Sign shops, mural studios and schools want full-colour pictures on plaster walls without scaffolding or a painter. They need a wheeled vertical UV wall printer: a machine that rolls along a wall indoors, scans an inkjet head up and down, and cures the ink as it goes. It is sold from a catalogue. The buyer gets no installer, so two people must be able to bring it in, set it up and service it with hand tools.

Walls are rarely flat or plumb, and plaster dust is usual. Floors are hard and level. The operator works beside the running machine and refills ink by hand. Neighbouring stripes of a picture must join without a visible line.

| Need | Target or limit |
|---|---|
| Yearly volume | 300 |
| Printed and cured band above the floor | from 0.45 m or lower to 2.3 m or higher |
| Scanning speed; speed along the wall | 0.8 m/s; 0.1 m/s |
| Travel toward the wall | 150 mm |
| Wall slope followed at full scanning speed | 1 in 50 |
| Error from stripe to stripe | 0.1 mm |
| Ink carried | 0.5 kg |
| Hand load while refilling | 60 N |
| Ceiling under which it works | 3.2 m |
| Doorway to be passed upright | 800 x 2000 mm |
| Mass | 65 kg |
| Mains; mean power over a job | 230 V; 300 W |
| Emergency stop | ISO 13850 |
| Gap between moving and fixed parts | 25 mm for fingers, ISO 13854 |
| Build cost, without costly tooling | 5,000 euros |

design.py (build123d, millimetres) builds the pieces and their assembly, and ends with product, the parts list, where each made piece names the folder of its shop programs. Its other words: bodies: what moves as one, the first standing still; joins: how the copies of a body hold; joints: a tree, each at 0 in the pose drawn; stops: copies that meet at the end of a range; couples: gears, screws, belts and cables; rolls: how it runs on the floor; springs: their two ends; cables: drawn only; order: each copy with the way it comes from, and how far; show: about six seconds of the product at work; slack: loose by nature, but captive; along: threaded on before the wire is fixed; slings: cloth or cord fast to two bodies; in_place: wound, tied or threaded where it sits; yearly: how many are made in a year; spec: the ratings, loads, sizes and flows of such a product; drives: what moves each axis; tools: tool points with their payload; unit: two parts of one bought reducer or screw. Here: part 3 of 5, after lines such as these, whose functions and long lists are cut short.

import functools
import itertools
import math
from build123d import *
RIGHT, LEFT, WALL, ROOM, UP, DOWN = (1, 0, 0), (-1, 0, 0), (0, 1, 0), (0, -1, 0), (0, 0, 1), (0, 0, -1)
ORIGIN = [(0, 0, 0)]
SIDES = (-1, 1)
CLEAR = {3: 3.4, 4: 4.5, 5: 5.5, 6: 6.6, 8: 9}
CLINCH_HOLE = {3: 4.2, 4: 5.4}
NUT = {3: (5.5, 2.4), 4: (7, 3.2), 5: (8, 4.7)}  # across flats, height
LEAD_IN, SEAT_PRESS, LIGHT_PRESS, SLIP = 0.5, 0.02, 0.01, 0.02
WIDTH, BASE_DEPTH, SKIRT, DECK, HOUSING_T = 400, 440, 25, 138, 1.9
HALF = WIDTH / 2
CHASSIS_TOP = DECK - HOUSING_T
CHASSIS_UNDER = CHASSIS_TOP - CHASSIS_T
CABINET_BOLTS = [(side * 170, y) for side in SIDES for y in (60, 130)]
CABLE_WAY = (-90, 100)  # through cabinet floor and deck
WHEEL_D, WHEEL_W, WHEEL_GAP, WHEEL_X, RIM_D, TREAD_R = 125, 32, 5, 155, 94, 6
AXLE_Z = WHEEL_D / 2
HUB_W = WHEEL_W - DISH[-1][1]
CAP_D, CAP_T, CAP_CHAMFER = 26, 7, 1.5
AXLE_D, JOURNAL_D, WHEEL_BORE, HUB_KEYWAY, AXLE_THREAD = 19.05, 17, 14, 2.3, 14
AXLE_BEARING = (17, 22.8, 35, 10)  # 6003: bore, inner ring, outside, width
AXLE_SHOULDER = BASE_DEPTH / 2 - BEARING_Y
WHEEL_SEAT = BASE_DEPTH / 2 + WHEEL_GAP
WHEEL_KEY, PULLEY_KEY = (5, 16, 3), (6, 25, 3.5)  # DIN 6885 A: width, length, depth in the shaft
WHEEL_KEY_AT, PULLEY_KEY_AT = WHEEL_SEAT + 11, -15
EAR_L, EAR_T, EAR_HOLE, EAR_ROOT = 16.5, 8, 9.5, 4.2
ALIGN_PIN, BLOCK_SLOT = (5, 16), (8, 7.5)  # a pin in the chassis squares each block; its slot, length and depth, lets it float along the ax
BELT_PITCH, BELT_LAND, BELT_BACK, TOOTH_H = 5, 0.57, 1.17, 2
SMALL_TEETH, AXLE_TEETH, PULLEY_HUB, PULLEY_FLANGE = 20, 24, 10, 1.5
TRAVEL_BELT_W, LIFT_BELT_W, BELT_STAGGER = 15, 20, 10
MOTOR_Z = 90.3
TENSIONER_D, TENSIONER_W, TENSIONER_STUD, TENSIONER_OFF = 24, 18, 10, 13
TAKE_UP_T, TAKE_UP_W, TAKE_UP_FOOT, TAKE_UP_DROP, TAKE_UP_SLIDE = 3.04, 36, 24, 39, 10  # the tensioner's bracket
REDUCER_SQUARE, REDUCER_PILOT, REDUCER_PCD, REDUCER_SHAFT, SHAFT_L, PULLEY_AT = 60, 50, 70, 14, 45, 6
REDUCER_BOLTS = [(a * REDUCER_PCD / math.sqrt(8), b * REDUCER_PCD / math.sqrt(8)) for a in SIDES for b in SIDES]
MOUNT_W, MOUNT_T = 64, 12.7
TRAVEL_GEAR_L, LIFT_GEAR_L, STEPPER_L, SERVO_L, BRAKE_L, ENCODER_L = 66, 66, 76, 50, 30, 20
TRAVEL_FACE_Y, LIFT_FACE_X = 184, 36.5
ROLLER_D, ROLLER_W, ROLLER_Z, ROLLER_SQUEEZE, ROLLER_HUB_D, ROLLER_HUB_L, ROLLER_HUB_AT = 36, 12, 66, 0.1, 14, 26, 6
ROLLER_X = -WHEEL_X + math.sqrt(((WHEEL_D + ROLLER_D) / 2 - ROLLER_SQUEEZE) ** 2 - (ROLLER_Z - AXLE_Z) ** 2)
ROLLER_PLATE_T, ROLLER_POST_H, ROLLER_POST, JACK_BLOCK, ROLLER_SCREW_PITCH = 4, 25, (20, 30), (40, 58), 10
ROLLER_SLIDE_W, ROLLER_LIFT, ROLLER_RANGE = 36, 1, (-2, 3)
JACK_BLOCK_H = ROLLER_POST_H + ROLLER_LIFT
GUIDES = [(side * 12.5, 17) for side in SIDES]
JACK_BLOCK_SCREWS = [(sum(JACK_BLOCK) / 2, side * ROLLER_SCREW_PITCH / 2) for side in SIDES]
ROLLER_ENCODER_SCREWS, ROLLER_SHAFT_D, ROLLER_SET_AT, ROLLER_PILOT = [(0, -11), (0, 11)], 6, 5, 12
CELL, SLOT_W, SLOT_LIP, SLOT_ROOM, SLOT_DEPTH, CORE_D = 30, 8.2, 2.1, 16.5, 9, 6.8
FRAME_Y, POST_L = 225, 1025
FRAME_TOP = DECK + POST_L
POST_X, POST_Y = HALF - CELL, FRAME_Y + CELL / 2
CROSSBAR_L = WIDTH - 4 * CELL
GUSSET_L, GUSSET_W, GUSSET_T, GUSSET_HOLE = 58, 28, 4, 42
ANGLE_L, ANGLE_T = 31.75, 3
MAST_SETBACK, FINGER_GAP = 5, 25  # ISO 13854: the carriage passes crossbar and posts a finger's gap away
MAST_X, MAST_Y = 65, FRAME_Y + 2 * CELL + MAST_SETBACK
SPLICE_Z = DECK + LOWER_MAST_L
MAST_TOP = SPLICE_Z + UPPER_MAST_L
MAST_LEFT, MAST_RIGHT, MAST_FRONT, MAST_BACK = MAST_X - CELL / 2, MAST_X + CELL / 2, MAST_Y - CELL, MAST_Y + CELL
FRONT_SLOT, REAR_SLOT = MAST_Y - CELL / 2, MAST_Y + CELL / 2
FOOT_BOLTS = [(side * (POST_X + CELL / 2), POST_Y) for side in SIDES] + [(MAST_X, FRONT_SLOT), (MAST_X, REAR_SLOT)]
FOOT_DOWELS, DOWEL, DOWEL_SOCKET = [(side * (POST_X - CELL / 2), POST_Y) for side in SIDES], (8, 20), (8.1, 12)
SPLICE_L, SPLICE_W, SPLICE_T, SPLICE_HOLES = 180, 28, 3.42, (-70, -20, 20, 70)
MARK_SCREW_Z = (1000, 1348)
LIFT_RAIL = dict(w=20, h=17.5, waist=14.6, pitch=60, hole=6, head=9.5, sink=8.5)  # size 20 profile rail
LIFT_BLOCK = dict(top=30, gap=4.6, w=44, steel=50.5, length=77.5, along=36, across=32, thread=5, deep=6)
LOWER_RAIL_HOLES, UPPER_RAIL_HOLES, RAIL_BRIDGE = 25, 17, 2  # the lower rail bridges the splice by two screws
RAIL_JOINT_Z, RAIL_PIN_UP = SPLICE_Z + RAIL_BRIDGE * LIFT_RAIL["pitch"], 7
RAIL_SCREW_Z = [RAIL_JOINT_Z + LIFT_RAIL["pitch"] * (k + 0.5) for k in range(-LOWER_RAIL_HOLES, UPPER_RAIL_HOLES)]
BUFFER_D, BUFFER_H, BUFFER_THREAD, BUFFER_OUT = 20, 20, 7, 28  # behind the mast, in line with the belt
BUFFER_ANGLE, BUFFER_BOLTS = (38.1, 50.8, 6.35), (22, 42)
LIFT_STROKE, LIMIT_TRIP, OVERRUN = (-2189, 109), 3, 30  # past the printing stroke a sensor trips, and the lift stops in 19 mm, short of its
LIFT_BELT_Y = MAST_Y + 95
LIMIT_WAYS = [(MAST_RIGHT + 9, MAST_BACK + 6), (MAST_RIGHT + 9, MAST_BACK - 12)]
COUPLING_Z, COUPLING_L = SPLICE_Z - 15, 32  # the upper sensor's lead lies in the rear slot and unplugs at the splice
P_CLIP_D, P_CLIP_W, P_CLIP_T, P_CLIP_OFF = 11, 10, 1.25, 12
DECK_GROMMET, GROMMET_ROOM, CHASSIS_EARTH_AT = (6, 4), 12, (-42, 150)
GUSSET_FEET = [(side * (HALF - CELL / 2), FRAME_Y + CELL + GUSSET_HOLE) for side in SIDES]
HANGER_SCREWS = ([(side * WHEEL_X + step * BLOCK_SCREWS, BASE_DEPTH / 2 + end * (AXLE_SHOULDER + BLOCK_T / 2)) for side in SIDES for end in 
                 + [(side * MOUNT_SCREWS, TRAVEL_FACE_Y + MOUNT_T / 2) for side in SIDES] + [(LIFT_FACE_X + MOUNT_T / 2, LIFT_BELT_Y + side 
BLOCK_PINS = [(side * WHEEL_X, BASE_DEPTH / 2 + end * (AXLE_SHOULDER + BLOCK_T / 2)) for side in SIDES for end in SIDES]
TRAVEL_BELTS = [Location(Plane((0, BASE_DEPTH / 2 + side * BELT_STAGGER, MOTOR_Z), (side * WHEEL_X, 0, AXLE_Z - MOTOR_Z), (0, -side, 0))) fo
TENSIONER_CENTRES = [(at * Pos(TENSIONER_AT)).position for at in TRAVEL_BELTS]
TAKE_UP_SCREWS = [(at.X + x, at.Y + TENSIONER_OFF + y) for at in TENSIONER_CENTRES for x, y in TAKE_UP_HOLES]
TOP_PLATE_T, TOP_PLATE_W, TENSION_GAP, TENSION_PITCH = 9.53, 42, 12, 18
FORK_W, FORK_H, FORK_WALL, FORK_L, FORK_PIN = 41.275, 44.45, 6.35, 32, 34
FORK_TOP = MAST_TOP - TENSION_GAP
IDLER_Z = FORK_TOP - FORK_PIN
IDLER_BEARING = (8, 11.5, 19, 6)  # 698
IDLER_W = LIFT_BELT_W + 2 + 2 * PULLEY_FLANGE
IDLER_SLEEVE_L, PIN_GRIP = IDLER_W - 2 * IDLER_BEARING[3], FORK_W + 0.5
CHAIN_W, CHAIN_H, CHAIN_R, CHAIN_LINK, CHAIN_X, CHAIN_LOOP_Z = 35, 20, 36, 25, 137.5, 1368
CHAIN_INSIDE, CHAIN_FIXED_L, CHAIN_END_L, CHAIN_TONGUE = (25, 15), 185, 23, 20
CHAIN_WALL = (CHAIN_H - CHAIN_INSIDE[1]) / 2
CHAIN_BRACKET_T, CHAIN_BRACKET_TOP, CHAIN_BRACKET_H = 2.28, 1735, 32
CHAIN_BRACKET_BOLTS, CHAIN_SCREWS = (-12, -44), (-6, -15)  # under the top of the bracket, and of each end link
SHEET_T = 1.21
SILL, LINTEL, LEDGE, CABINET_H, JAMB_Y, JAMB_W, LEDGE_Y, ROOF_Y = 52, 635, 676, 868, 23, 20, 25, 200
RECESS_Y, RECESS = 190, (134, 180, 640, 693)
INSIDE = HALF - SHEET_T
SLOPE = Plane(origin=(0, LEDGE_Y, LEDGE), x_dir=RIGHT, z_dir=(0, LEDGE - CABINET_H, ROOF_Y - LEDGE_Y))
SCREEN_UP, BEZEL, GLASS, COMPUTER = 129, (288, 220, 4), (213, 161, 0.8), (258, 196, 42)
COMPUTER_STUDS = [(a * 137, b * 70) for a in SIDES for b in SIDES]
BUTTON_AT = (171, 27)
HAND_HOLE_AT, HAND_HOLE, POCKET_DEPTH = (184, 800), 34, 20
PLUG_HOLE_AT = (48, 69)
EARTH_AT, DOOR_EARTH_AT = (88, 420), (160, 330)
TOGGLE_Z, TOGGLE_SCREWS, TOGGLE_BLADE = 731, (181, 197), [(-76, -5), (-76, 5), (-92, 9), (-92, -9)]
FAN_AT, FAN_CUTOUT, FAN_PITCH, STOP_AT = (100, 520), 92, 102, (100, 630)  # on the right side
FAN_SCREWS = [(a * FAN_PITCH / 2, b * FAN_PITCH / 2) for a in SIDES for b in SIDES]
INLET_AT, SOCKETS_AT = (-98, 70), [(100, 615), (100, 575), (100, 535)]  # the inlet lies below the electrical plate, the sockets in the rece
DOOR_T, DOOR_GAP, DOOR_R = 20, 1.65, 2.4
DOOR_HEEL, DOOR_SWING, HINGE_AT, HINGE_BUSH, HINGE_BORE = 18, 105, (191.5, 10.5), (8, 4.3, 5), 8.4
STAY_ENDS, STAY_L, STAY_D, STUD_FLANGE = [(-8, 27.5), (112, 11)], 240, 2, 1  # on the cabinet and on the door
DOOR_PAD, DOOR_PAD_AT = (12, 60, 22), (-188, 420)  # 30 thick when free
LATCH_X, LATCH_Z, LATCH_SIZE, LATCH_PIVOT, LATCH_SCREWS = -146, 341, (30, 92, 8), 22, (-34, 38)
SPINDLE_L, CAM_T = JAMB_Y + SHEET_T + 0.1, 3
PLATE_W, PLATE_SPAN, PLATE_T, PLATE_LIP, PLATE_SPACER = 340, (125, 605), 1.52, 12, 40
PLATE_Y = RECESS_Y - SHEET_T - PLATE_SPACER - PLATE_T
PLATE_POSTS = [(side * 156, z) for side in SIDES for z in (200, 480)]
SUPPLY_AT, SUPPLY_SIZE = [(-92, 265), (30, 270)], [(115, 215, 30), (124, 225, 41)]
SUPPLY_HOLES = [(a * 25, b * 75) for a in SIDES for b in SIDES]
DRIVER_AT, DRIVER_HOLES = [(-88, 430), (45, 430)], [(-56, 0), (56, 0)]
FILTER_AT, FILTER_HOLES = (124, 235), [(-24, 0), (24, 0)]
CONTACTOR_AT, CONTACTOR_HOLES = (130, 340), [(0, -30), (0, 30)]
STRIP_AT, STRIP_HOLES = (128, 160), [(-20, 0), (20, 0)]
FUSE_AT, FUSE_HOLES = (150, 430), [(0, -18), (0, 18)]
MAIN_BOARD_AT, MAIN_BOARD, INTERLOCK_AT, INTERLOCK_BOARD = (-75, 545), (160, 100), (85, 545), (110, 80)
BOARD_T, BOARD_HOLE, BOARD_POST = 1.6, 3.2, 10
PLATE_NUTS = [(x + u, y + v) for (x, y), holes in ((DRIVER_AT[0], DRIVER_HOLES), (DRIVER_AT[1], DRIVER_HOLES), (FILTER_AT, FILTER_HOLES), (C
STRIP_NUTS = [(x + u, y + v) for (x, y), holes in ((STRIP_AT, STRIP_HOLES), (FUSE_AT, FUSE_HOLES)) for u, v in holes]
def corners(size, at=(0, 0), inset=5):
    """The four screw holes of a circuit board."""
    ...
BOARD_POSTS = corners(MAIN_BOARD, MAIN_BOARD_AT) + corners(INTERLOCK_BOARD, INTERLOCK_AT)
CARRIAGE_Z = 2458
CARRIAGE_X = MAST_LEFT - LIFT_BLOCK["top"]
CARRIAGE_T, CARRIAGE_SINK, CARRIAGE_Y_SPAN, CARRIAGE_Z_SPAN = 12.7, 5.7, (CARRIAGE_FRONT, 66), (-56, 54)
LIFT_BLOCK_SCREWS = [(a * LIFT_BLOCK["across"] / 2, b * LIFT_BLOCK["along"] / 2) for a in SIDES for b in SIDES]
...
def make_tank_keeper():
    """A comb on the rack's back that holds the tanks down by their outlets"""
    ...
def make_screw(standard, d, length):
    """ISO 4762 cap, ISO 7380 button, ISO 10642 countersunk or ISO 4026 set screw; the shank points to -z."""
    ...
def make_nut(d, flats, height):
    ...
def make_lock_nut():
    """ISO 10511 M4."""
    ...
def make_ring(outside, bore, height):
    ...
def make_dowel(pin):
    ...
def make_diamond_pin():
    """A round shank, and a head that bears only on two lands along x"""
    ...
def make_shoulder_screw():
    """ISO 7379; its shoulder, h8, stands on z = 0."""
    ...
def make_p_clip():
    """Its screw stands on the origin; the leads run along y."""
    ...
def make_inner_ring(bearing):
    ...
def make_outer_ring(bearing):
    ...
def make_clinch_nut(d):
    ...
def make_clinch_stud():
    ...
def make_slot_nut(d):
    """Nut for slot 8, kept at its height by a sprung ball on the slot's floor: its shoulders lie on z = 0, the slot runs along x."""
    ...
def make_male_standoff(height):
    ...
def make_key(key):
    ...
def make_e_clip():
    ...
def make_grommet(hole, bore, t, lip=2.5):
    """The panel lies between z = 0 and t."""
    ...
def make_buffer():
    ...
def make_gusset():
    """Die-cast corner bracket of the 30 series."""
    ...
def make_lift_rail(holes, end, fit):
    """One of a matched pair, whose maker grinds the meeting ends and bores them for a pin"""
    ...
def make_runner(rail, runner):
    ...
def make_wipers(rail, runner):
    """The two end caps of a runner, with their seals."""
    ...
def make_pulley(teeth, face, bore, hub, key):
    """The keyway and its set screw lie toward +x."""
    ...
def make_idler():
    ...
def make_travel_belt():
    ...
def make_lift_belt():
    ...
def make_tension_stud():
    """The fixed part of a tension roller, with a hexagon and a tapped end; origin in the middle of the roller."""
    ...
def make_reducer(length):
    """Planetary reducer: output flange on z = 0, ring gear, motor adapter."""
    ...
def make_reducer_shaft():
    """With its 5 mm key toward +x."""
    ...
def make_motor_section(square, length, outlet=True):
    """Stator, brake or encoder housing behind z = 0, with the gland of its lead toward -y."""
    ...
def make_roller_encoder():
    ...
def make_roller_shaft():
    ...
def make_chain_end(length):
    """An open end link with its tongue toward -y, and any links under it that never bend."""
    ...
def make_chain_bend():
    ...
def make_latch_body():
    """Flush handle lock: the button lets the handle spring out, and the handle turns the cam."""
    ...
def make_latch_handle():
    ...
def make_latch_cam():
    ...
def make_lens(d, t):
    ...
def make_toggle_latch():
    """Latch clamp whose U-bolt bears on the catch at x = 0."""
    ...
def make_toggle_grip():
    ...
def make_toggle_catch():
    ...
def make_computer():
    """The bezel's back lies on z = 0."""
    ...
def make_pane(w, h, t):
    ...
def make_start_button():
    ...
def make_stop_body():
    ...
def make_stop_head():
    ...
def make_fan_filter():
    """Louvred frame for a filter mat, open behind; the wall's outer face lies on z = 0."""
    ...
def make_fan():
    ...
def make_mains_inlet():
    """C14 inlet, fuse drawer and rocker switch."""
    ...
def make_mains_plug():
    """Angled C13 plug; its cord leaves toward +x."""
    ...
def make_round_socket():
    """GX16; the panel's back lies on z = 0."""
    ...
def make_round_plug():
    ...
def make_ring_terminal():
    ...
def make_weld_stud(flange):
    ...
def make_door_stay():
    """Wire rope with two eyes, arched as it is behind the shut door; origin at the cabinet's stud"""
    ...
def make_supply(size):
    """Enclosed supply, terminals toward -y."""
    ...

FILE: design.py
def make_driver():
    """Motor driver on its heat sink, plug terminals along its lower edge."""
    with BuildPart() as driver:
        pads(Plane.XY, [(0, 0)], 122, 76, 3, 2)
        block((-50, 50), (-26, 38), (3, 34))
        pads(Plane.XY.offset(3), [(-32, -32), (0, -32), (32, -32)], 28, 12, 18)
        windows(Plane.XY.offset(34), [(8 * k, 15) for k in range(-5, 6)], 3, 30, -1)
        bores(on_z(0, DRIVER_HOLES), UP, CLEAR[4], 3)
    return driver.part


def make_line_filter():
    with BuildPart() as can:
        pads(Plane.XY, [(0, 0)], 56, 14, 3, 7)
        pads(Plane.XY, [(0, 0)], 36, 46, 29, 3)
        pads(Plane.XY.offset(14), [(side * 9, 0) for side in SIDES], 6.3, 62, 0.8)
        bores(on_z(0, FILTER_HOLES), UP, CLEAR[4], 3)
    return can.part


def make_contactor():
    with BuildPart() as contactor:
        pads(Plane.XY, [(0, 0)], 45, 70, 3, 2)
        prism(Plane.YZ.offset(-22.5), [(-24, 3), (24, 3), (24, 42), (12, 42), (12, 57), (-12, 57), (-12, 42), (-24, 42)], 45)
        bores([(10 * k - 15, side * 18, 42) for k in range(4) for side in SIDES], DOWN, 6, 4)
        bores(on_z(0, CONTACTOR_HOLES), UP, CLEAR[4], 3)
    return contactor.part


def make_terminal_strip():
    with BuildPart() as strip:
        pads(Plane.XY, [(0, 0)], 59, 19, 4)
        pads(Plane.XY, [(10 * k - 25, side * 6.5) for k in range(6) for side in SIDES], 8, 6, 15.5)
        bores(on_z(0, STRIP_HOLES), UP, 3.2, 4)
    return strip.part


def make_fuse_holder():
    with BuildPart() as holder:
        pads(Plane.XY, [(0, 0)], 14, 44, 4, 2)
        pads(Plane.XY, [(0, 0)], 12, 27, 17, 1)
        bores(on_z(0, FUSE_HOLES), UP, CLEAR[3], 4)
    return holder.part


def make_main_board():
    """The inkjet controller, with its processor, memory and sockets."""
    with BuildPart() as board:
        add(circuit_board(MAIN_BOARD))
        top = Plane.XY.offset(BOARD_T)
        pads(top, [(-10, 5)], 27, 27, 8)
        pads(top, [(-45, 5), (25, 15), (25, -8)], 18, 10, 1.5)
        pads(top, [(26 * k, -42) for k in range(-2, 3)], 22, 9, 12)
        pads(top, [(-40, 40), (0, 40), (40, 40), (60, 40)], 16, 20, 13.5)
    return board.part


# Print unit


def make_limit_sensor():
    w, h, t = LIMIT_SIZE
    with BuildPart() as sensor:
        pads(Plane.XY, [(0, 0)], h, w, 4)
        block((2 * LIMIT_FACE - h / 2, h / 2), (-w / 2, w / 2), (4, t))
        bores([(x, 0, 0) for x in LIMIT_SCREWS], UP, CLEAR[4], 4)
    return sensor.part


def make_lead_socket():
    """M8 coupling, IEC 61076-2-104; its mouth lies on z = 0."""
    with BuildPart() as socket:
        turned([(0, -COUPLING_L), (3, -COUPLING_L), (P_CLIP_D / 2, 8 - COUPLING_L), (P_CLIP_D / 2, 0), (4, 0), (4, -7), (0, -7)])
    return socket.part


def make_lead_plug():
    with BuildPart() as plug:
        turned([(0, -6), (4, -6), (4, 0), (P_CLIP_D / 2, 0), (P_CLIP_D / 2, COUPLING_L - 8), (3, COUPLING_L), (0, COUPLING_L)])
    return plug.part


def make_barrel(d, length):
    """A sensor or laser: its face lies on z = 0, its lead leaves toward -z."""
    with BuildPart() as barrel:
        rods(ORIGIN, DOWN, d, length)
        bores(ORIGIN, DOWN, 0.6 * d, 0.5)
        rods([(0, 0, -length)], DOWN, 0.55 * d, 4)
    return barrel.part


def make_ink_tank():
    """Light-proof, with a filler cap, a vent and an outlet at the back. Its dip tube and float are left off"""
    w, d, h = TANK_SIZE
    with BuildPart() as tank:
        pads(Plane.XY, [(0, 0)], w, d, h, 3)
        chamfer(tank.edges().group_by(Axis.Z)[0], 1.4)
        windows(Plane.XY.offset(1.5), [(0, 0)], w - 3, d - 3, h - 3, 2)
        rods([(0, 10, h)], UP, 18, 6)
        rods([(0, -10, h)], UP, 6, 16)
        bores([(0, -10, h + 16)], DOWN, 2, 20)
        pads(across(d / 2), [(0, OUTLET_Z)], OUTLET[0], OUTLET[0], -OUTLET[1])
        bores([(0, d / 2 + OUTLET[1], OUTLET_Z)], ROOM, 2, 12)
    return tank.part


def make_printhead():
    """Six-channel piezo head; its flange lies on the head plate at y = 0."""
    with BuildPart() as head:
        pads(Plane.XZ, [(0, 0)], 62, 56, 3, 3)
        pads(Plane.XZ, [(0, 0)], PRINTHEAD_W, 56, 28, 2)
        pads(Plane.XZ, [(0, 0)], *NOZZLE, -HEAD_PLATE_T - NOZZLE_PROUD + 0.5, 3.5)
        rods([(0, -28, z) for z in STEM_Z], ROOM, 3, 8)
        bores(on_y(0, PRINTHEAD_SCREWS), ROOM, 3.9, 3)
        pin_holes(on_y(0, [PRINTHEAD_PIVOT]), ROOM, HEAD_PIN, 3)
    return head.part


def make_damper():
    with BuildPart() as damper:
        pads(Plane.XY.offset(-4), [(0, -22)], 28, 44, 8, 3)
        bores([(0, -24, 4)], DOWN, 20, 0.6)
        rods([(0, -44, 0)], ROOM, 5, 8)
        bores(ORIGIN, ROOM, 3, 8)
    return damper.part


def make_head_board():
    """Fires the printhead; its sockets face the room, its flat cables the head."""
    with BuildPart() as board:
        pads(Plane.XY, [(HEAD_BOARD_X, 0)], *HEAD_BOARD, BOARD_T)
        pads(Plane.XY.offset(BOARD_T), [(-22, -32), (-22, -12), (-22, 25)], 16, 9, 7)
        pads(Plane.XY.offset(BOARD_T), [(14, -20), (14, 15)], 18, 18, 2)
        pads(Plane.XY, [(-26, 0), (24, 0)], 5, 32, -5)
        bores(on_z(0, HEAD_BOARD_SCREWS), UP, BOARD_HOLE, BOARD_T)
    return board.part


def make_lamp():
    """UV LEDs on a finned heat sink with its fan; the window faces +y."""
    w, d, h = LAMP_SIZE
    with BuildPart() as lamp:
        pads(Plane.XY, [(0, 0)], w, d, h, 2)
        windows(Plane.XY.offset(h), [(6 * k, 0) for k in range(-4, 5)], 3, d - 30, -14)
        bores([(0, -d / 2, h / 2)], WALL, 28, 4)
        bores(on_z(0, LAMP_SCREWS), UP, 4, 8)
    return lamp.part


# Where the pieces stand


def placed(part, places):
    return [at * part for at in places]


def seats(points, out, frame=Location(), along=None):
    return [frame * seat(at, out, along) for at in points]


def raised(places, by):
    return [at * Pos(0, 0, by) for at in places]


def behind(places, by):
    """The far face of what a screw passes through, looking the other way."""
    return [at * Pos(0, 0, -by) * FLIP for at in places]


def corner(at, a, b):
    return seat(at, Vector(a).cross(Vector(b)), a)


def legs(bracket, hole):
    """The two faces that a corner bracket is screwed to."""
    return [bracket * seat((hole, 0, 0), WALL, RIGHT), bracket * seat((0, hole, 0), RIGHT, WALL)]


FLIP = Rot(180, 0, 0)
AXLES = [seat((side * WHEEL_X, BASE_DEPTH / 2, AXLE_Z), (0, -side, 0), DOWN) for side in SIDES]
AXLE_PULLEYS = raised(AXLES, -BELT_STAGGER - PULLEY_HUB - PULLEY_FLANGE - TRAVEL_BELT_W / 2 - 1)
WHEELS = [seat((side * WHEEL_X, BASE_DEPTH / 2 + end * WHEEL_SEAT, AXLE_Z), (0, end, 0), DOWN) for side in SIDES for end in SIDES]
HANGERS = [seat((side * WHEEL_X, BASE_DEPTH / 2 + end * AXLE_SHOULDER, AXLE_Z), (0, -end, 0), (end, 0, 0)) for side in SIDES for end in SIDES]
TRAVEL = seat((0, TRAVEL_FACE_Y, MOTOR_Z), WALL, LEFT)
LIFT = seat((LIFT_FACE_X, LIFT_BELT_Y, MOTOR_Z), RIGHT, WALL)
STEPPER = TRAVEL * Pos(0, 0, -TRAVEL_GEAR_L) * Rot(0, 0, 90)
SERVO = LIFT * Pos(0, 0, -LIFT_GEAR_L) * Rot(0, 0, -90)
TENSIONERS = seats(TENSIONER_CENTRES, WALL, along=RIGHT)
ROLLER = seat((ROLLER_X, 0, ROLLER_Z), ROOM, RIGHT)
SLIDER = ROLLER * Pos(0, 0, ROLLER_LIFT)
GUIDE_SEATS = seats(on_x(ROLLER_POST[1], GUIDES), RIGHT, SLIDER)
TOP_GUSSETS = [corner((side * CROSSBAR_L / 2, POST_Y, FRAME_TOP - 2 * CELL), (-side, 0, 0), DOWN) for side in SIDES]
FOOT_GUSSETS = [corner((x, y - GUSSET_HOLE, DECK), WALL, UP) for x, y in GUSSET_FEET]
MAST_ANGLES = [corner((MAST_X, MAST_FRONT, FRAME_TOP), ROOM, UP), corner((MAST_X, MAST_FRONT, FRAME_TOP - 2 * CELL), ROOM, DOWN)]
SPLICES = [seat((MAST_X, MAST_FRONT, SPLICE_Z), ROOM, UP), seat((MAST_LEFT, FRONT_SLOT, SPLICE_Z), LEFT, UP), seat((MAST_RIGHT, REAR_SLOT, SPLICE_Z), RIGHT, UP)]
LOWER_RAIL, UPPER_RAIL, LIFT_RUNNER = seats([(MAST_LEFT, REAR_SLOT, z) for z in (RAIL_SCREW_Z[LOWER_RAIL_HOLES // 2], RAIL_SCREW_Z[LOWER_RAIL_HOLES + UPPER_RAIL_HOLES // 2], CARRIAGE_Z)], LEFT, along=UP)
FLAG_ENDS = [CARRIAGE_Z + end + z for end, z in zip(LIFT_STROKE, (ANCHOR_FOOT, ANCHOR_SPAN[1]))]
BUFFER_BRACKETS = [corner((MAST_X, MAST_BACK, z + way * (OVERRUN + BUFFER_H)), WALL, (0, 0, way)) for z, way in zip(FLAG_ENDS, SIDES)]
BUFFERS = [at * seat((BUFFER_OUT, 0, 0), ROOM) for at in BUFFER_BRACKETS]
LIMITS = [seat((MAST_X, MAST_BACK, z + way * (LIMIT_TRIP - LIMIT_FACE)), WALL, (0, 0, way)) for z, way in zip(FLAG_ENDS, SIDES)]
MAST_CLIP = seat((MAST_X, MAST_BACK, COUPLING_Z - COUPLING_L / 2), WALL, RIGHT)
COUPLING = Pos(MAST_X + P_CLIP_OFF, MAST_BACK + P_CLIP_D / 2 + P_CLIP_T, COUPLING_Z)
IDLER = seat((MAST_X - IDLER_W / 2, LIFT_BELT_Y, IDLER_Z), RIGHT, UP)
IDLER_PIN = seat((MAST_X - FORK_W / 2, LIFT_BELT_Y, IDLER_Z), RIGHT, UP)
IDLER_BEARINGS = [IDLER, IDLER * Pos(0, 0, IDLER_W - IDLER_BEARING[3])]

CABINET = Pos(0, 0, DECK)
PLATE = CABINET * Location(across(PLATE_Y))
SCREEN = CABINET * Location(SLOPE) * Pos(0, SCREEN_UP)
BUTTON = CABINET * Location(SLOPE) * Pos(BUTTON_AT)
POCKETS = [CABINET * seat((side * INSIDE, *HAND_HOLE_AT), (-side, 0, 0), (0, 1, 1)) for side in SIDES]
TOGGLES = [CABINET * seat((side * HALF, POST_Y, TOGGLE_Z), (side, 0, 0), WALL) for side in SIDES]
HINGES = [CABINET * seat((*HINGE_AT, SILL), UP), CABINET * seat((*HINGE_AT, LINTEL), DOWN)]
STAY_STUDS = [CABINET * seat((*end, z), way, Vector(STAY_ENDS[1]) - STAY_ENDS[0]) * Pos(0, 0, step + STUD_FLANGE)
              for end, step in zip(STAY_ENDS, (0, DOOR_GAP + SHEET_T)) for z, way in ((SILL, UP), (LINTEL, DOWN))]
LATCH = CABINET * seat((LATCH_X, 0, LATCH_Z), ROOM, RIGHT)
HANDLE = LATCH * Pos(0, LATCH_PIVOT)
FAN = CABINET * seat((HALF, *FAN_AT), RIGHT, WALL)
STOP = CABINET * seat((HALF, *STOP_AT), RIGHT, WALL)
EARTH = CABINET * seat((-INSIDE, *EARTH_AT), RIGHT, DOWN)
CHASSIS_EARTH = seat((*CHASSIS_EARTH_AT, CHASSIS_UNDER), DOWN, ROOM)
DOOR_EARTH = CABINET * seat((DOOR_EARTH_AT[0], SHEET_T + STUD_FLANGE, DOOR_EARTH_AT[1]), WALL, DOWN)
INLET = CABINET * seat((INLET_AT[0], FRAME_Y, INLET_AT[1]), WALL, UP)
SOCKETS = seats(on_y(RECESS_Y - SHEET_T, SOCKETS_AT), WALL, CABINET)

CARRIAGE = Pos(CARRIAGE_X, REAR_SLOT, CARRIAGE_Z)
CLAMP = CARRIAGE * seat((BELT_X, ANCHOR_Y + BELT_BACK + BELT_LAND + 0.02, CLAMP_Z), ROOM, RIGHT)
FLAG = CARRIAGE * seat((BELT_X, ANCHOR_Y - ANCHOR_T, CLAMP_Z), LEFT, ROOM)
RACK = CARRIAGE * Pos(ARM_X - RACK_SIZE[0] / 2, *RACK_AT)
SLIDE_POSTS = seats(on_x(ARM_X, corners(SLIDE_BOARD, SLIDE_BOARD_AT)), LEFT, CARRIAGE)
REACH_MOTOR = CARRIAGE * seat((SLIDE_X, REACH_FACE_Y, SCREW_Z), WALL, LEFT)
SUPPORT = CARRIAGE * seat((SLIDE_X, BED_SPAN[1], SCREW_Z), WALL, LEFT)
REACH_RUNNER = CARRIAGE * seat((SLIDE_X, SADDLE_Y, BED_TOP), UP, WALL)
SADDLE = CARRIAGE * Pos(SLIDE_X, SADDLE_Y, SCREW_Z)
HEAD = CARRIAGE * Pos(HEAD_AT)
HOOD = HEAD * Pos(*HOOD_AT, -HEAD_H / 2)
PROBE_BRACKET = HEAD * Pos(*UPPER_PROBE_AT, HEAD_H / 2)
PROBES = [HOOD * seat((0, 0, PROBE_OFF - HOOD_H), WALL, RIGHT), PROBE_BRACKET * seat((0, 0, PROBE_OFF), WALL, RIGHT)]
LAMP = HEAD * Pos(*LAMP_AT, HEAD_H / 2)
LASER = HEAD * Pos(*LASER_AT, HEAD_H / 2 + LASER_POST_H)
LID = HEAD * seat((HEAD_RIGHT, *HATCH_AT), RIGHT, WALL)
CARRIAGE_CLIPS = [CARRIAGE * seat((-CARRIAGE_T / 2, PLATE_CLIP_Y, CARRIAGE_Z_SPAN[0]), DOWN, ROOM), CARRIAGE * seat((ARM_X, *ARM_CLIP_AT), LEFT, WALL)]

HEAD_CLIPS = [HEAD * seat((*FLOOR_CLIP_AT, -HEAD_H / 2), DOWN, ROOM), HEAD * seat((*ROOF_CLIP_AT, HEAD_H / 2), UP, LEFT)]

# Screws into profile slots: job, thread, thickness under the head, places on the profile's face with x along the slot
SLOTTED = [
    ("gusset to crossbar", 6, GUSSET_T, [legs(at, GUSSET_HOLE)[0] for at in TOP_GUSSETS]),
    ("gusset to post", 6, GUSSET_T, [legs(at, GUSSET_HOLE)[1] for at in TOP_GUSSETS + FOOT_GUSSETS]),
    ("angle to crossbar", 6, ANGLE_T, [legs(at, CELL / 2 + MAST_SETBACK)[0] * Rot(0, 0, 90) for at in MAST_ANGLES]),
    ("angle to mast", 6, ANGLE_T, [legs(at, CELL / 2)[1] for at in MAST_ANGLES]),
    ("lower splice", 6, SPLICE_T, [at * Pos(x, 0) for at in SPLICES for x in SPLICE_HOLES[:2]]),
    ("upper splice", 6, SPLICE_T, [at * Pos(x, 0) for at in SPLICES for x in SPLICE_HOLES[2:]]),
    ("chain bracket", 6, CHAIN_BRACKET_T, seats([(MAST_RIGHT, REAR_SLOT, CHAIN_BRACKET_TOP + z) for z in CHAIN_BRACKET_BOLTS], RIGHT, along=UP)),
    ("mark", 6, 0, seats([(MAST_LEFT, FRONT_SLOT, z) for z in MARK_SCREW_Z], LEFT, along=UP)),
    ("crossbar end", 6, 0, seats([(CROSSBAR_L / 2 - 8, FRAME_Y, FRAME_TOP - CELL + side * CELL / 2) for side in SIDES], ROOM, along=LEFT)),
    ("catch", 4, 2, [at * Pos(0, side * 15) * Rot(0, 0, 90) for at in TOGGLES for side in SIDES]),
    ("lower limit", 4, 4, [LIMITS[0] * Pos(x, 0) for x in LIMIT_SCREWS]),
    ("upper limit", 4, 4, [LIMITS[1] * Pos(x, 0) for x in LIMIT_SCREWS]),
    *[(f"{job} buffer", 6, BUFFER_ANGLE[2], [legs(at, hole)[1] for hole in BUFFER_BOLTS]) for job, at in zip(("lower", "upper"), BUFFER_BRACKETS)],
    ("mast clip", 4, 2 * P_CLIP_T, [MAST_CLIP * Rot(0, 0, 90)]),
]

# Screws into clinch nuts: job, screw, thread, thickness under the head with the sheet, places of the heads
CLINCHED = [
    ("roller", "Cap screw M4x30", 4, JACK_BLOCK_H + HOUSING_T, seats(on_z(JACK_BLOCK_H, JACK_BLOCK_SCREWS), UP, ROLLER)),
    ("toggle", "Button screw M4x6", 4, 1.5 + SHEET_T, [at * Pos(y - POST_Y, 0, 1.5) for at in TOGGLES for y in TOGGLE_SCREWS]),
    ("hinge", "Button screw M4x10", 4, HINGE_BUSH[2] + SHEET_T, raised(HINGES, HINGE_BUSH[2])),
    ("fan", "Button screw M4x10", 4, 5 + SHEET_T, seats(on_z(5, FAN_SCREWS), UP, FAN)),
    ("inlet", "Button screw M3x8", 3, 3 + SHEET_T, [INLET * Pos(side * 20, 0, 3) for side in SIDES]),
    ("switchgear", "Button screw M4x8", 4, 3 + PLATE_T, seats(on_z(3, PLATE_NUTS), UP, PLATE)),
    ("strip", "Button screw M3x8", 3, 4 + PLATE_T, seats(on_z(4, STRIP_NUTS), UP, PLATE)),
    ("head board", "Button screw M3x6", 3, BOARD_T + HEAD_T, seats(on_y(-HEAD_L - BOARD_T, HEAD_BOARD_SCREWS), ROOM, HEAD)),
    ("hood", "Button screw M3x6", 3, 2 * HEAD_T, seats(on_z(-HEAD_T, HOOD_SCREWS), DOWN, HOOD)),
    ("probe bracket", "Button screw M3x6", 3, 2 * HEAD_T, seats(on_z(HEAD_T, PROBE_BRACKET_SCREWS), UP, PROBE_BRACKET)),
    ("head clip", "Button screw M4x8", 4, 2 * P_CLIP_T + HEAD_T, raised(HEAD_CLIPS, 2 * P_CLIP_T)),
]

RAIL_HEAD_X = MAST_LEFT - LIFT_RAIL["h"] + LIFT_RAIL["sink"]
TENSION_AT = [(MAST_X, LIFT_BELT_Y + side * TENSION_PITCH / 2) for side in SIDES]

# Every screw and nut: its job, the piece and its places. Those of wheels, pulleys, rails, hinges, carriage and head get medium threadlocker.
FIXINGS = {
    "hanger screws": ("Cap screw M5x16", seats(on_z(CHASSIS_UNDER - EAR_T, HANGER_SCREWS), DOWN)),
    "take-up screws": ("Cap screw M5x12", seats(on_z(CHASSIS_UNDER - TAKE_UP_T, TAKE_UP_SCREWS), DOWN)),
    "tensioner screws": ("Cap screw M6x12", raised(TENSIONERS, TENSIONER_OFF + TAKE_UP_T)),
    "left wheel screws": ("Countersunk screw M5x20", raised(WHEELS[:2], HUB_W + CAP_T)),
    "right wheel screws": ("Countersunk screw M5x20", raised(WHEELS[2:], HUB_W + CAP_T)),
    "travel reducer screws": ("Button screw M5x20", seats(on_z(MOUNT_T, REDUCER_BOLTS), UP, TRAVEL)),  # the left belt runs past their low heads
    "lift reducer screws": ("Cap screw M5x20", seats(on_z(MOUNT_T, REDUCER_BOLTS), UP, LIFT)),
    **{f"{job} pulley screws": ("Set screw M4x4", [at * seat((AXLE_D / 2 + PULLEY_KEY[0] - PULLEY_KEY[2] + 4, 0, PULLEY_HUB / 2), RIGHT)]) for job, at in zip(("left", "right"), AXLE_PULLEYS)},
    **{f"{job} pulley screws": ("Set screw M4x4", [at * seat((REDUCER_SHAFT / 2 + 6, 0, PULLEY_AT + PULLEY_HUB / 2), RIGHT)]) for job, at in (("travel", TRAVEL), ("lift", LIFT))},
    "roller hub screws": ("Set screw M4x4", [SLIDER * seat((0, 6.5, ROLLER_HUB_AT + ROLLER_SET_AT), WALL)]),
    "encoder screws": ("Button screw M3x8", seats(on_z(ROLLER_PLATE_T, ROLLER_ENCODER_SCREWS), UP, SLIDER)),
    "foot screws": ("Cap screw M8x30", seats(on_z(CHASSIS_UNDER, FOOT_BOLTS), DOWN)),
    "gusset foot screws": ("Cap screw M6x16", seats(on_z(DECK + GUSSET_T, GUSSET_FEET), UP)),
    "cabinet screws": ("Cap screw M6x12", seats(on_z(DECK + SHEET_T, CABINET_BOLTS), UP)),
    "lower rail screws": ("Cap screw M5x16", seats([(RAIL_HEAD_X, REAR_SLOT, z) for z in RAIL_SCREW_Z[:LOWER_RAIL_HOLES]], LEFT)),
    "upper rail screws": ("Cap screw M5x16", seats([(RAIL_HEAD_X, REAR_SLOT, z) for z in RAIL_SCREW_Z[LOWER_RAIL_HOLES:]], LEFT)),
    **{f"{job} rail nuts": ("Slot nut M5", seats([(MAST_LEFT + SLOT_LIP, REAR_SLOT, z) for z in heights], LEFT, along=UP))
       for job, heights in (("lower", RAIL_SCREW_Z[:LOWER_RAIL_HOLES - RAIL_BRIDGE]), ("upper", RAIL_SCREW_Z[LOWER_RAIL_HOLES - RAIL_BRIDGE:]))},
    "buffer screws": ("Cap screw M6x12", behind(BUFFERS, BUFFER_ANGLE[2])),
    "top plate screws": ("Cap screw M8x30", seats([(MAST_X, y, MAST_TOP + TOP_PLATE_T) for y in (FRONT_SLOT, REAR_SLOT)], UP)),
    "tension screws": ("Cap screw M5x30", seats(on_z(MAST_TOP + TOP_PLATE_T, TENSION_AT), UP)),
    "tension nuts": ("Nut M5", seats(on_z(MAST_TOP, TENSION_AT), DOWN)),
    "fixed link screws": ("Button screw M3x8", seats([(CHAIN_X, CHAIN_FRONT - CHAIN_BRACKET_T, CHAIN_BRACKET_TOP + z) for z in CHAIN_SCREWS], ROOM)),
    "fixed link nuts": ("Nut M3", seats([(CHAIN_X, CHAIN_FRONT + CHAIN_WALL, CHAIN_BRACKET_TOP + z) for z in CHAIN_SCREWS], WALL)),
    "computer nuts": ("Nut M4", seats(on_z(-SHEET_T, COMPUTER_STUDS), DOWN, SCREEN)),
    "earth screws": ("Button screw M4x8", behind([EARTH], SHEET_T)),
    "earth nuts": ("Nut M4", raised([EARTH], 0.8)),
    "door earth nuts": ("Nut M4", raised([DOOR_EARTH], 0.8)),
    "chassis earth screws": ("Button screw M4x8", raised([CHASSIS_EARTH], 0.8)),
    "spacer screws": ("Button screw M4x8", seats(on_y(RECESS_Y, PLATE_POSTS), WALL, CABINET)),
    "plate screws": ("Button screw M4x8", seats(on_z(0, PLATE_POSTS), UP, PLATE)),
    "supply screws": ("Button screw M4x5", seats(on_z(-PLATE_T, [hole for at in SUPPLY_AT for hole in about(at, SUPPLY_HOLES)]), DOWN, PLATE)),
    "board screws": ("Button screw M3x6", seats(on_z(BOARD_POST - PLATE_T + BOARD_T, BOARD_POSTS), UP, PLATE)),
    "latch screws": ("Button screw M4x6", seats([(0, y, -SHEET_T) for y in LATCH_SCREWS], DOWN, LATCH)),
    "cam screws": ("Button screw M4x10", behind([HANDLE], SPINDLE_L + CAM_T + 0.8)),
    "runner screws": ("Cap screw M5x12", seats(on_x(CARRIAGE_SINK - CARRIAGE_T, LIFT_BLOCK_SCREWS), LEFT, CARRIAGE)),
    "anchor screws": ("Cap screw M5x16", seats(on_x(CARRIAGE_SINK - CARRIAGE_T, ANCHOR_SCREWS), LEFT, CARRIAGE)),
    "flag screws": ("Countersunk screw M4x25", seats([(FLAG_SIZE[0], y, 0) for y in FLAG_SCREWS], RIGHT, FLAG)),
    "carriage clip screws": ("Button screw M4x8", raised(CARRIAGE_CLIPS, 2 * P_CLIP_T)),
    "keeper nuts": ("Nut M3", seats(on_y(RACK_SIZE[1] / 2 + RACK_T, KEEPER_STUDS), WALL, RACK)),
    "clamp screws": ("Button screw M4x20", seats(on_z(-CLAMP_SIZE[2], CLAMP_SCREWS), DOWN, CLAMP)),
    "moving link screws": ("Button screw M3x8", seats([(ANCHOR_CHAIN_X, ANCHOR_Y + CHAIN_WALL, ANCHOR_TAB + z) for z in CHAIN_SCREWS], WALL, CARRIAGE)),
    "arm screws": ("Button screw M5x16", seats(on_x(ARM_X, ARM_SCREWS), LEFT, CARRIAGE)),
    "bed screws": ("Button screw M4x12", seats([(ARM_X, y, BED_TOP - BED_T / 2) for y in BED_SCREWS], LEFT, CARRIAGE)),
    "reach rail screws": ("Cap screw M3x10", seats([(SLIDE_X, y, BED_TOP + REACH_RAIL["h"] - REACH_RAIL["sink"]) for y in REACH_RAIL_SCREWS], UP, CARRIAGE)),
    "end plate screws": ("Button screw M4x20", seats(on_z(BED_TOP - BED_T, END_PLATE_SCREWS), DOWN, CARRIAGE)),
    "reach motor screws": ("Button screw M3x12", seats(on_z(END_PLATE_T, NEMA17_BOLTS), UP, REACH_MOTOR)),
    "slide board screws": ("Button screw M3x6", raised(SLIDE_POSTS, SLIDE_BOARD_POST + BOARD_T)),
    "rack screws": ("Button screw M4x6", seats(on_x(RACK_SIZE[0] / 2 - RACK_T, RACK_SCREWS), LEFT, RACK)),
    "saddle screws": ("Cap screw M3x30", seats(on_z(SADDLE_SEAT - SADDLE_BELOW, SADDLE_BOLTS), UP, SADDLE)),
    "lead nut screws": ("Button screw M3x10", seats([(0, SADDLE_L / 2 + 3.5, z) for z in LEAD_NUT_SCREWS], WALL, SADDLE)),
    "cheek screws": ("Button screw M5x16", seats(on_x(HEAD_RIGHT - HEAD_PLATE_T, CHEEK_BOLTS), LEFT, HEAD)),
    "head plate screws": ("Countersunk screw M3x12", seats([(CHEEK_X, HEAD_PLATE_T, z) for z in CHEEK_FRONT_SCREWS], WALL, HEAD)),
    "printhead screws": ("Button screw M3x8", seats(on_y(-3, PRINTHEAD_SCREWS), ROOM, HEAD)),
    "trim screws": (f"Button screw M3x{TRIM_L}", seats(on_x(PRINTHEAD_W / 2 + TRIM_L, TRIM_SCREWS), RIGHT, HEAD)),
    "lid screws": ("Button screw M3x6", seats(on_z(HEAD_T, HATCH_SCREWS), UP, LID)),
    "cover screws": ("Button screw M3x8", seats([(CHEEK_X, y, HEAD_H / 2) for y in CHEEK_TOP_SCREWS], UP, HEAD) + seats(on_y(-HEAD_T, SHIELD_SCREWS), ROOM, HEAD)),
    "lamp screws": ("Button screw M4x8", seats(on_z(-HEAD_T, LAMP_SCREWS), DOWN, LAMP)),
    "laser post screws": ("Cap screw M4x45", behind([LASER], LASER_POST_H + HEAD_T)),
    "laser screws": ("Set screw M4x4", raised([LASER], LASER_ABOVE + LASER_D / 2 + 4)),
    **{f"{job} screws": (f"Button screw M{d}x{14 if grip > GUSSET_T else 10 if grip else 8}", raised(faces, grip)) for job, d, grip, faces in SLOTTED},
    **{f"{job} nuts": (f"Slot nut M{d}", raised(faces, -SLOT_LIP)) for job, d, grip, faces in SLOTTED},
    **{f"{job} screws": (screw, heads) for job, screw, d, grip, heads in CLINCHED},
    **{f"{job} nuts": (f"Clinch nut M{d}", behind(heads, grip)) for job, screw, d, grip, heads in CLINCHED},
}
STANDARDS = {"Cap screw": "ISO4762", "Button screw": "ISO7380", "Countersunk screw": "ISO10642", "Set screw": "ISO4026", "Nut": "ISO4032", "Clinch nut": "CLINCH"}


def fixings(piece):
    """Every copy of one screw or nut, in place."""
    kind, size = piece.split(" M")
    d, *length = map(int, size.split("x"))
    part = make_screw(STANDARDS[kind], d, *length) if length else make_nut(d, *NUT[d]) if kind == "Nut" else make_slot_nut(d) if kind == "Slot nut" else make_clinch_nut(d)
    return placed(part, [at for name, places in FIXINGS.values() if name == piece for at in places])


if __name__ == "__main__":
    assembly = Compound(children=[
        Pos(0, 0, CHASSIS_UNDER) * make_chassis(),  # Chassis-1
        Pos(0, 0, 0) * make_base_housing(),  # Base housing-1
        *placed(make_grommet(*DECK_GROMMET, HOUSING_T), seats(on_z(CHASSIS_TOP, LIMIT_WAYS), UP)),  # Deck grommet
        *placed(make_bearing_block(), HANGERS),  # Bearing block
        *placed(make_dowel(ALIGN_PIN), [*seats(on_z(CHASSIS_TOP, BLOCK_PINS), DOWN), Pos(MAST_LEFT - RAIL_PIN_UP, REAR_SLOT, RAIL_JOINT_Z - ALIGN_PIN[1] / 2)]),  # Aligning pin
        *placed(make_outer_ring(AXLE_BEARING), raised(HANGERS, -AXLE_BEARING[3])),  # Axle bearing outer ring
        *placed(make_inner_ring(AXLE_BEARING), raised(HANGERS, -AXLE_BEARING[3])),  # Axle bearing inner ring
        *placed(make_axle(), AXLES),  # Axle
        *placed(make_key(PULLEY_KEY), [at * Pos(AXLE_D / 2 - PULLEY_KEY[2], 0, PULLEY_KEY_AT) for at in AXLES]),  # Pulley key
        *placed(make_pulley(AXLE_TEETH, TRAVEL_BELT_W + 2, AXLE_D, 34, PULLEY_KEY), AXLE_PULLEYS),  # Axle pulley
        *placed(make_key(WHEEL_KEY), [at * Pos(WHEEL_BORE / 2 - WHEEL_KEY[2], 0, WHEEL_KEY_AT - WHEEL_SEAT) for at in WHEELS]),  # Wheel key
        *placed(make_wheel_centre(), WHEELS),  # Wheel centre
        *placed(make_tread(), WHEELS),  # Tread
        *placed(make_hub_cap(), raised(WHEELS, HUB_W)),  # Hub cap
        *placed(make_reducer_mount(), [at * Rot(0, 180, 0) for at in (TRAVEL, LIFT)]),  # Reducer mount
        TRAVEL * make_reducer(TRAVEL_GEAR_L),  # Travel reducer-1
        TRAVEL * make_reducer_shaft(),  # Travel output shaft-1
        STEPPER * make_motor_section(57, STEPPER_L),  # Travel motor-1
        STEPPER * Pos(0, 0, -STEPPER_L) * make_motor_section(57, ENCODER_L),  # Travel encoder-1
        TRAVEL * Pos(0, 0, PULLEY_AT) * make_pulley(SMALL_TEETH, TRAVEL_BELT_W + 2 * BELT_STAGGER + 2, REDUCER_SHAFT, 26, WHEEL_KEY),  # Travel pulley-1
        *placed(make_travel_belt(), TRAVEL_BELTS),  # Travel belt
        *placed(make_tensioner_bracket(), [Pos(at.X, at.Y + TENSIONER_OFF, CHASSIS_UNDER) for at in TENSIONER_CENTRES]),  # Tensioner bracket
        *placed(make_tension_stud(), TENSIONERS),  # Tension stud
        *placed(make_ring(TENSIONER_D, TENSIONER_STUD + 0.1, TENSIONER_W), raised(TENSIONERS, -TENSIONER_W / 2)),  # Tension roller
        LIFT * make_reducer(LIFT_GEAR_L),  # Lift reducer-1
        LIFT * make_reducer_shaft(),  # Lift output shaft-1
        SERVO * make_motor_section(60, SERVO_L),  # Lift motor-1
        SERVO * Pos(0, 0, -SERVO_L) * make_motor_section(60, BRAKE_L),  # Lift brake-1
        SERVO * Pos(0, 0, -SERVO_L - BRAKE_L) * make_motor_section(58, ENCODER_L),  # Lift encoder-1
        LIFT * Pos(0, 0, PULLEY_AT) * make_pulley(SMALL_TEETH, LIFT_BELT_W + 2, REDUCER_SHAFT, 26, WHEEL_KEY),  # Lift pulley-1
        seat((MAST_X, LIFT_BELT_Y, MOTOR_Z), RIGHT, UP) * make_lift_belt(),  # Lift belt-1
        SLIDER * make_roller_slide(),  # Roller slide-1
        ROLLER * Pos(sum(JACK_BLOCK) / 2, 0) * make_jack_block(),  # Jack block-1
        *placed(make_shoulder_screw(), GUIDE_SEATS),  # Shoulder screw
        *placed(make_roller_spring(), GUIDE_SEATS),  # Roller spring
        SLIDER * make_roller_encoder(),  # Roller encoder-1
        SLIDER * make_roller_shaft(),  # Roller encoder shaft-1
        SLIDER * Pos(0, 0, ROLLER_HUB_AT) * make_roller_hub(),  # Roller hub-1
        SLIDER * Pos(0, 0, ROLLER_HUB_AT + ROLLER_HUB_L - ROLLER_W - 2) * make_roller_tyre(),  # Roller tyre-1
        *placed(make_post(), [seat((side * POST_X, POST_Y, DECK), UP, (side, 0, 0)) for side in SIDES]),  # Post
        *placed(make_dowel(DOWEL), seats(on_z(CHASSIS_UNDER, FOOT_DOWELS) + [(MAST_X, REAR_SLOT, SPLICE_Z - DOWEL[1] / 2)], UP)),  # Dowel
        Pos(MAST_X, FRONT_SLOT, SPLICE_Z - DOWEL[1] / 2) * make_diamond_pin(),  # Diamond pin-1
        seat((-CROSSBAR_L / 2, POST_Y, FRAME_TOP - CELL), RIGHT, UP) * make_crossbar(),  # Crossbar-1
        *placed(make_gusset(), TOP_GUSSETS + FOOT_GUSSETS),  # Gusset
        seat((MAST_X, MAST_Y, DECK), UP, WALL) * make_lower_mast(),  # Lower mast-1
        seat((MAST_X, MAST_Y, SPLICE_Z), UP, WALL) * make_upper_mast(),  # Upper mast-1
        *placed(make_mast_angle(), MAST_ANGLES),  # Mast angle
        *placed(make_splice_plate(), SPLICES),  # Splice plate
        LOWER_RAIL * make_lift_rail(LOWER_RAIL_HOLES, 1, -LIGHT_PRESS),  # Lower rail-1
        UPPER_RAIL * make_lift_rail(UPPER_RAIL_HOLES, -1, SLIP),  # Upper rail-1
        *placed(make_buffer_bracket(), BUFFER_BRACKETS),  # Buffer bracket
        *placed(make_buffer(), BUFFERS),  # Buffer
        *placed(make_limit_sensor(), LIMITS),  # Limit sensor
        COUPLING * make_lead_socket(),  # Limit socket-1
        COUPLING * make_lead_plug(),  # Limit plug-1
        *placed(make_p_clip(), [MAST_CLIP, *CARRIAGE_CLIPS, *HEAD_CLIPS]),  # Cable clip
        Pos(MAST_X, MAST_Y, MAST_TOP) * make_top_plate(),  # Top plate-1
        seat((MAST_X, LIFT_BELT_Y - FORK_L / 2, FORK_TOP), WALL, RIGHT) * make_idler_fork(),  # Idler fork-1
        IDLER * make_idler(),  # Idler pulley-1
        *placed(make_outer_ring(IDLER_BEARING), IDLER_BEARINGS),  # Idler bearing outer ring
        *placed(make_inner_ring(IDLER_BEARING), IDLER_BEARINGS),  # Idler bearing inner ring
        *placed(make_idler_spacer(), raised([IDLER * FLIP, IDLER * Pos(0, 0, IDLER_W)], 0.15)),  # Idler spacer
        IDLER * Pos(0, 0, IDLER_BEARING[3]) * make_idler_sleeve(),  # Idler sleeve-1
        IDLER_PIN * make_idler_pin(),  # Idler pin-1

        IDLER_PIN * Pos(0, 0, PIN_GRIP + 0.05) * make_e_clip(),  # E-clip-1
        Pos(MAST_RIGHT, CHAIN_FRONT - CHAIN_BRACKET_T, CHAIN_BRACKET_TOP) * make_chain_bracket(),  # Chain bracket-1
        Pos(CHAIN_X, CHAIN_Y - CHAIN_R, CHAIN_BRACKET_TOP) * make_chain_end(CHAIN_FIXED_L),  # Chain fixed end-1
        Pos(CHAIN_X, CHAIN_Y, CHAIN_LOOP_Z) * make_chain_bend(),  # Chain bend-1
        seat((CHAIN_X, CHAIN_Y + CHAIN_R, CHAIN_TOP), UP, RIGHT) * make_chain_end(CHAIN_END_L),  # Chain moving end-1
        CABINET * make_cabinet_floor(),  # Cabinet floor-1
        CABINET * make_cabinet_back(),  # Cabinet back-1
        CABINET * make_console(),  # Console-1
        CABINET * Pos(-HALF, 0) * make_left_side(),  # Left side-1
        CABINET * Pos(HALF, 0) * make_right_side(),  # Right side-1
        *placed(make_hand_pocket(), POCKETS),  # Hand pocket
        CABINET * make_door(),  # Door-1
        HINGES[0] * make_ring(16, 8.4, 1.6),  # Hinge washer-1
        *placed(make_ring(*HINGE_BUSH), HINGES),  # Hinge bush
        *placed(make_weld_stud(5.5), STAY_STUDS),  # Stay stud
        *placed(make_door_stay(), STAY_STUDS[:2]),  # Door stay
        *placed(make_lock_nut(), raised(STAY_STUDS, 0.8)),  # Stay nut
        CABINET * Location(across(JAMB_Y)) * Pos(DOOR_PAD_AT) * make_pane(*DOOR_PAD),  # Door pad-1
        LATCH * make_latch_body(),  # Latch body-1
        LATCH * Pos(0, -23, LATCH_SIZE[2] - 2) * make_lens(14, 2.5),  # Latch button-1
        HANDLE * make_latch_handle(),  # Latch handle-1
        HANDLE * Pos(0, 0, -SPINDLE_L) * make_latch_cam(),  # Latch cam-1
        HANDLE * Pos(0, 0, -SPINDLE_L - CAM_T) * FLIP * make_ring(9, 4.3, 0.8),  # Cam washer-1
        *placed(make_toggle_latch(), TOGGLES),  # Toggle latch
        *placed(make_toggle_grip(), TOGGLES),  # Toggle grip
        *placed(make_toggle_catch(), TOGGLES),  # Toggle catch
        SCREEN * make_computer(),  # Panel computer-1
        SCREEN * Pos(0, 0, BEZEL[2] - GLASS[2]) * make_pane(*GLASS),  # Touch screen-1
        BUTTON * make_start_button(),  # Start button-1
        BUTTON * Pos(0, 0, 2.2) * make_lens(17, 0.6),  # Start button lens-1
        BUTTON * Pos(0, 0, -SHEET_T) * FLIP * make_nut(22, 25, 3),  # Start button nut-1
        STOP * make_stop_body(),  # Stop button-1
        STOP * make_stop_head(),  # Stop button head-1
        STOP * Pos(0, 0, -SHEET_T) * FLIP * make_ring(29, 22, 6),  # Stop button ring-1
        STOP * Pos(0, 0, -47) * make_pane(30, 38, 30),  # Stop contacts-1
        FAN * make_fan_filter(),  # Fan filter-1
        FAN * Pos(0, 0, -12) * FLIP * make_fan(),  # Fan-1
        *placed(make_ring_terminal(), [EARTH, CHASSIS_EARTH, DOOR_EARTH]),  # Earth terminal
        DOOR_EARTH * make_weld_stud(13),  # Earth stud-1
        INLET * make_mains_inlet(),  # Mains inlet-1
        INLET * Pos(0, -13.5, 3) * make_mains_plug(),  # Mains plug-1
        SOCKETS[0] * make_round_socket(),  # Slide socket-1
        SOCKETS[1] * make_round_socket(),  # Head socket-1
        SOCKETS[2] * make_round_socket(),  # Data socket-1
        *placed(make_nut(16, 18, 2), raised(SOCKETS, SHEET_T)),  # Socket nut
        SOCKETS[0] * make_round_plug(),  # Slide plug-1
        SOCKETS[1] * make_round_plug(),  # Head plug-1
        SOCKETS[2] * make_round_plug(),  # Data plug-1
        CABINET * Pos(CABLE_WAY) * make_grommet(40, 32, SHEET_T),  # Floor grommet-1
        CABINET * seat((-HALF, *PLUG_HOLE_AT), RIGHT) * make_grommet(16, 0, SHEET_T),  # Blind grommet-1
        *placed(make_nut(4, 7, PLATE_SPACER), seats(on_z(-PLATE_T, PLATE_POSTS), DOWN, PLATE)),  # Plate spacer
        PLATE * make_electrical_plate(),  # Electrical plate-1
        PLATE * Pos(SUPPLY_AT[0]) * make_supply(SUPPLY_SIZE[0]),  # Control supply-1
        PLATE * Pos(SUPPLY_AT[1]) * make_supply(SUPPLY_SIZE[1]),  # Drive supply-1
        PLATE * Pos(DRIVER_AT[0]) * make_driver(),  # Lift driver-1
        PLATE * Pos(DRIVER_AT[1]) * make_driver(),  # Travel driver-1
        PLATE * Pos(FILTER_AT) * make_line_filter(),  # Line filter-1
        PLATE * Pos(CONTACTOR_AT) * make_contactor(),  # Contactor-1
        PLATE * Pos(STRIP_AT) * make_terminal_strip(),  # Terminal strip-1
        PLATE * Pos(FUSE_AT) * make_fuse_holder(),  # Head fuse-1
        *placed(make_ring(CLINCH_HOLE[3], 3, BOARD_POST), seats(on_z(-PLATE_T, BOARD_POSTS), UP, PLATE)),  # Board standoff
        PLATE * Pos(*MAIN_BOARD_AT, BOARD_POST - PLATE_T) * make_main_board(),  # Main board-1
        PLATE * Pos(*INTERLOCK_AT, BOARD_POST - PLATE_T) * make_interlock_board(),  # Interlock board-1
        LIFT_RUNNER * make_runner(LIFT_RAIL, LIFT_BLOCK),  # Lift block-1
        LIFT_RUNNER * make_wipers(LIFT_RAIL, LIFT_BLOCK),  # Lift block end caps-1
        CARRIAGE * make_carriage_plate(),  # Carriage plate-1
        CARRIAGE * Pos(0, ANCHOR_Y) * make_belt_anchor(),  # Belt anchor-1
        CLAMP * make_belt_clamp(),  # Belt clamp-1
        FLAG * make_limit_flag(),  # Limit flag-1
        CARRIAGE * Pos(-CARRIAGE_T, 0) * make_arm(),  # Arm-1
        *placed(make_dowel(ARM_PIN), seats(on_x(-CARRIAGE_T - PIN_PROUD, ARM_PINS), RIGHT, CARRIAGE)),  # Arm pin
        *placed(make_dowel(PLATE_PIN), seats(on_x(-CARRIAGE_T - PIN_PROUD, BED_PINS + about((SADDLE_Y, SCREW_Z), SADDLE_PINS)), RIGHT, CARRIAGE)),  # Plate pin
        RACK * make_ink_rack(),  # Ink rack-1
        *placed(make_ink_tank(), [RACK * Pos(x, 0, RACK_T) for x in TANK_X]),  # Ink tank
        *placed(make_clinch_stud(), seats(on_y(RACK_SIZE[1] / 2 - RACK_T, KEEPER_STUDS), WALL, RACK)),  # Keeper stud
        RACK * Pos(0, RACK_SIZE[1] / 2) * make_tank_keeper(),  # Tank keeper-1
        RACK * Pos(RACK_LEAD_AT) * FLIP * make_pane(*LEVEL_SIZE),  # Level sensor-1
        *placed(make_male_standoff(SLIDE_BOARD_POST), SLIDE_POSTS),  # Slide board standoff
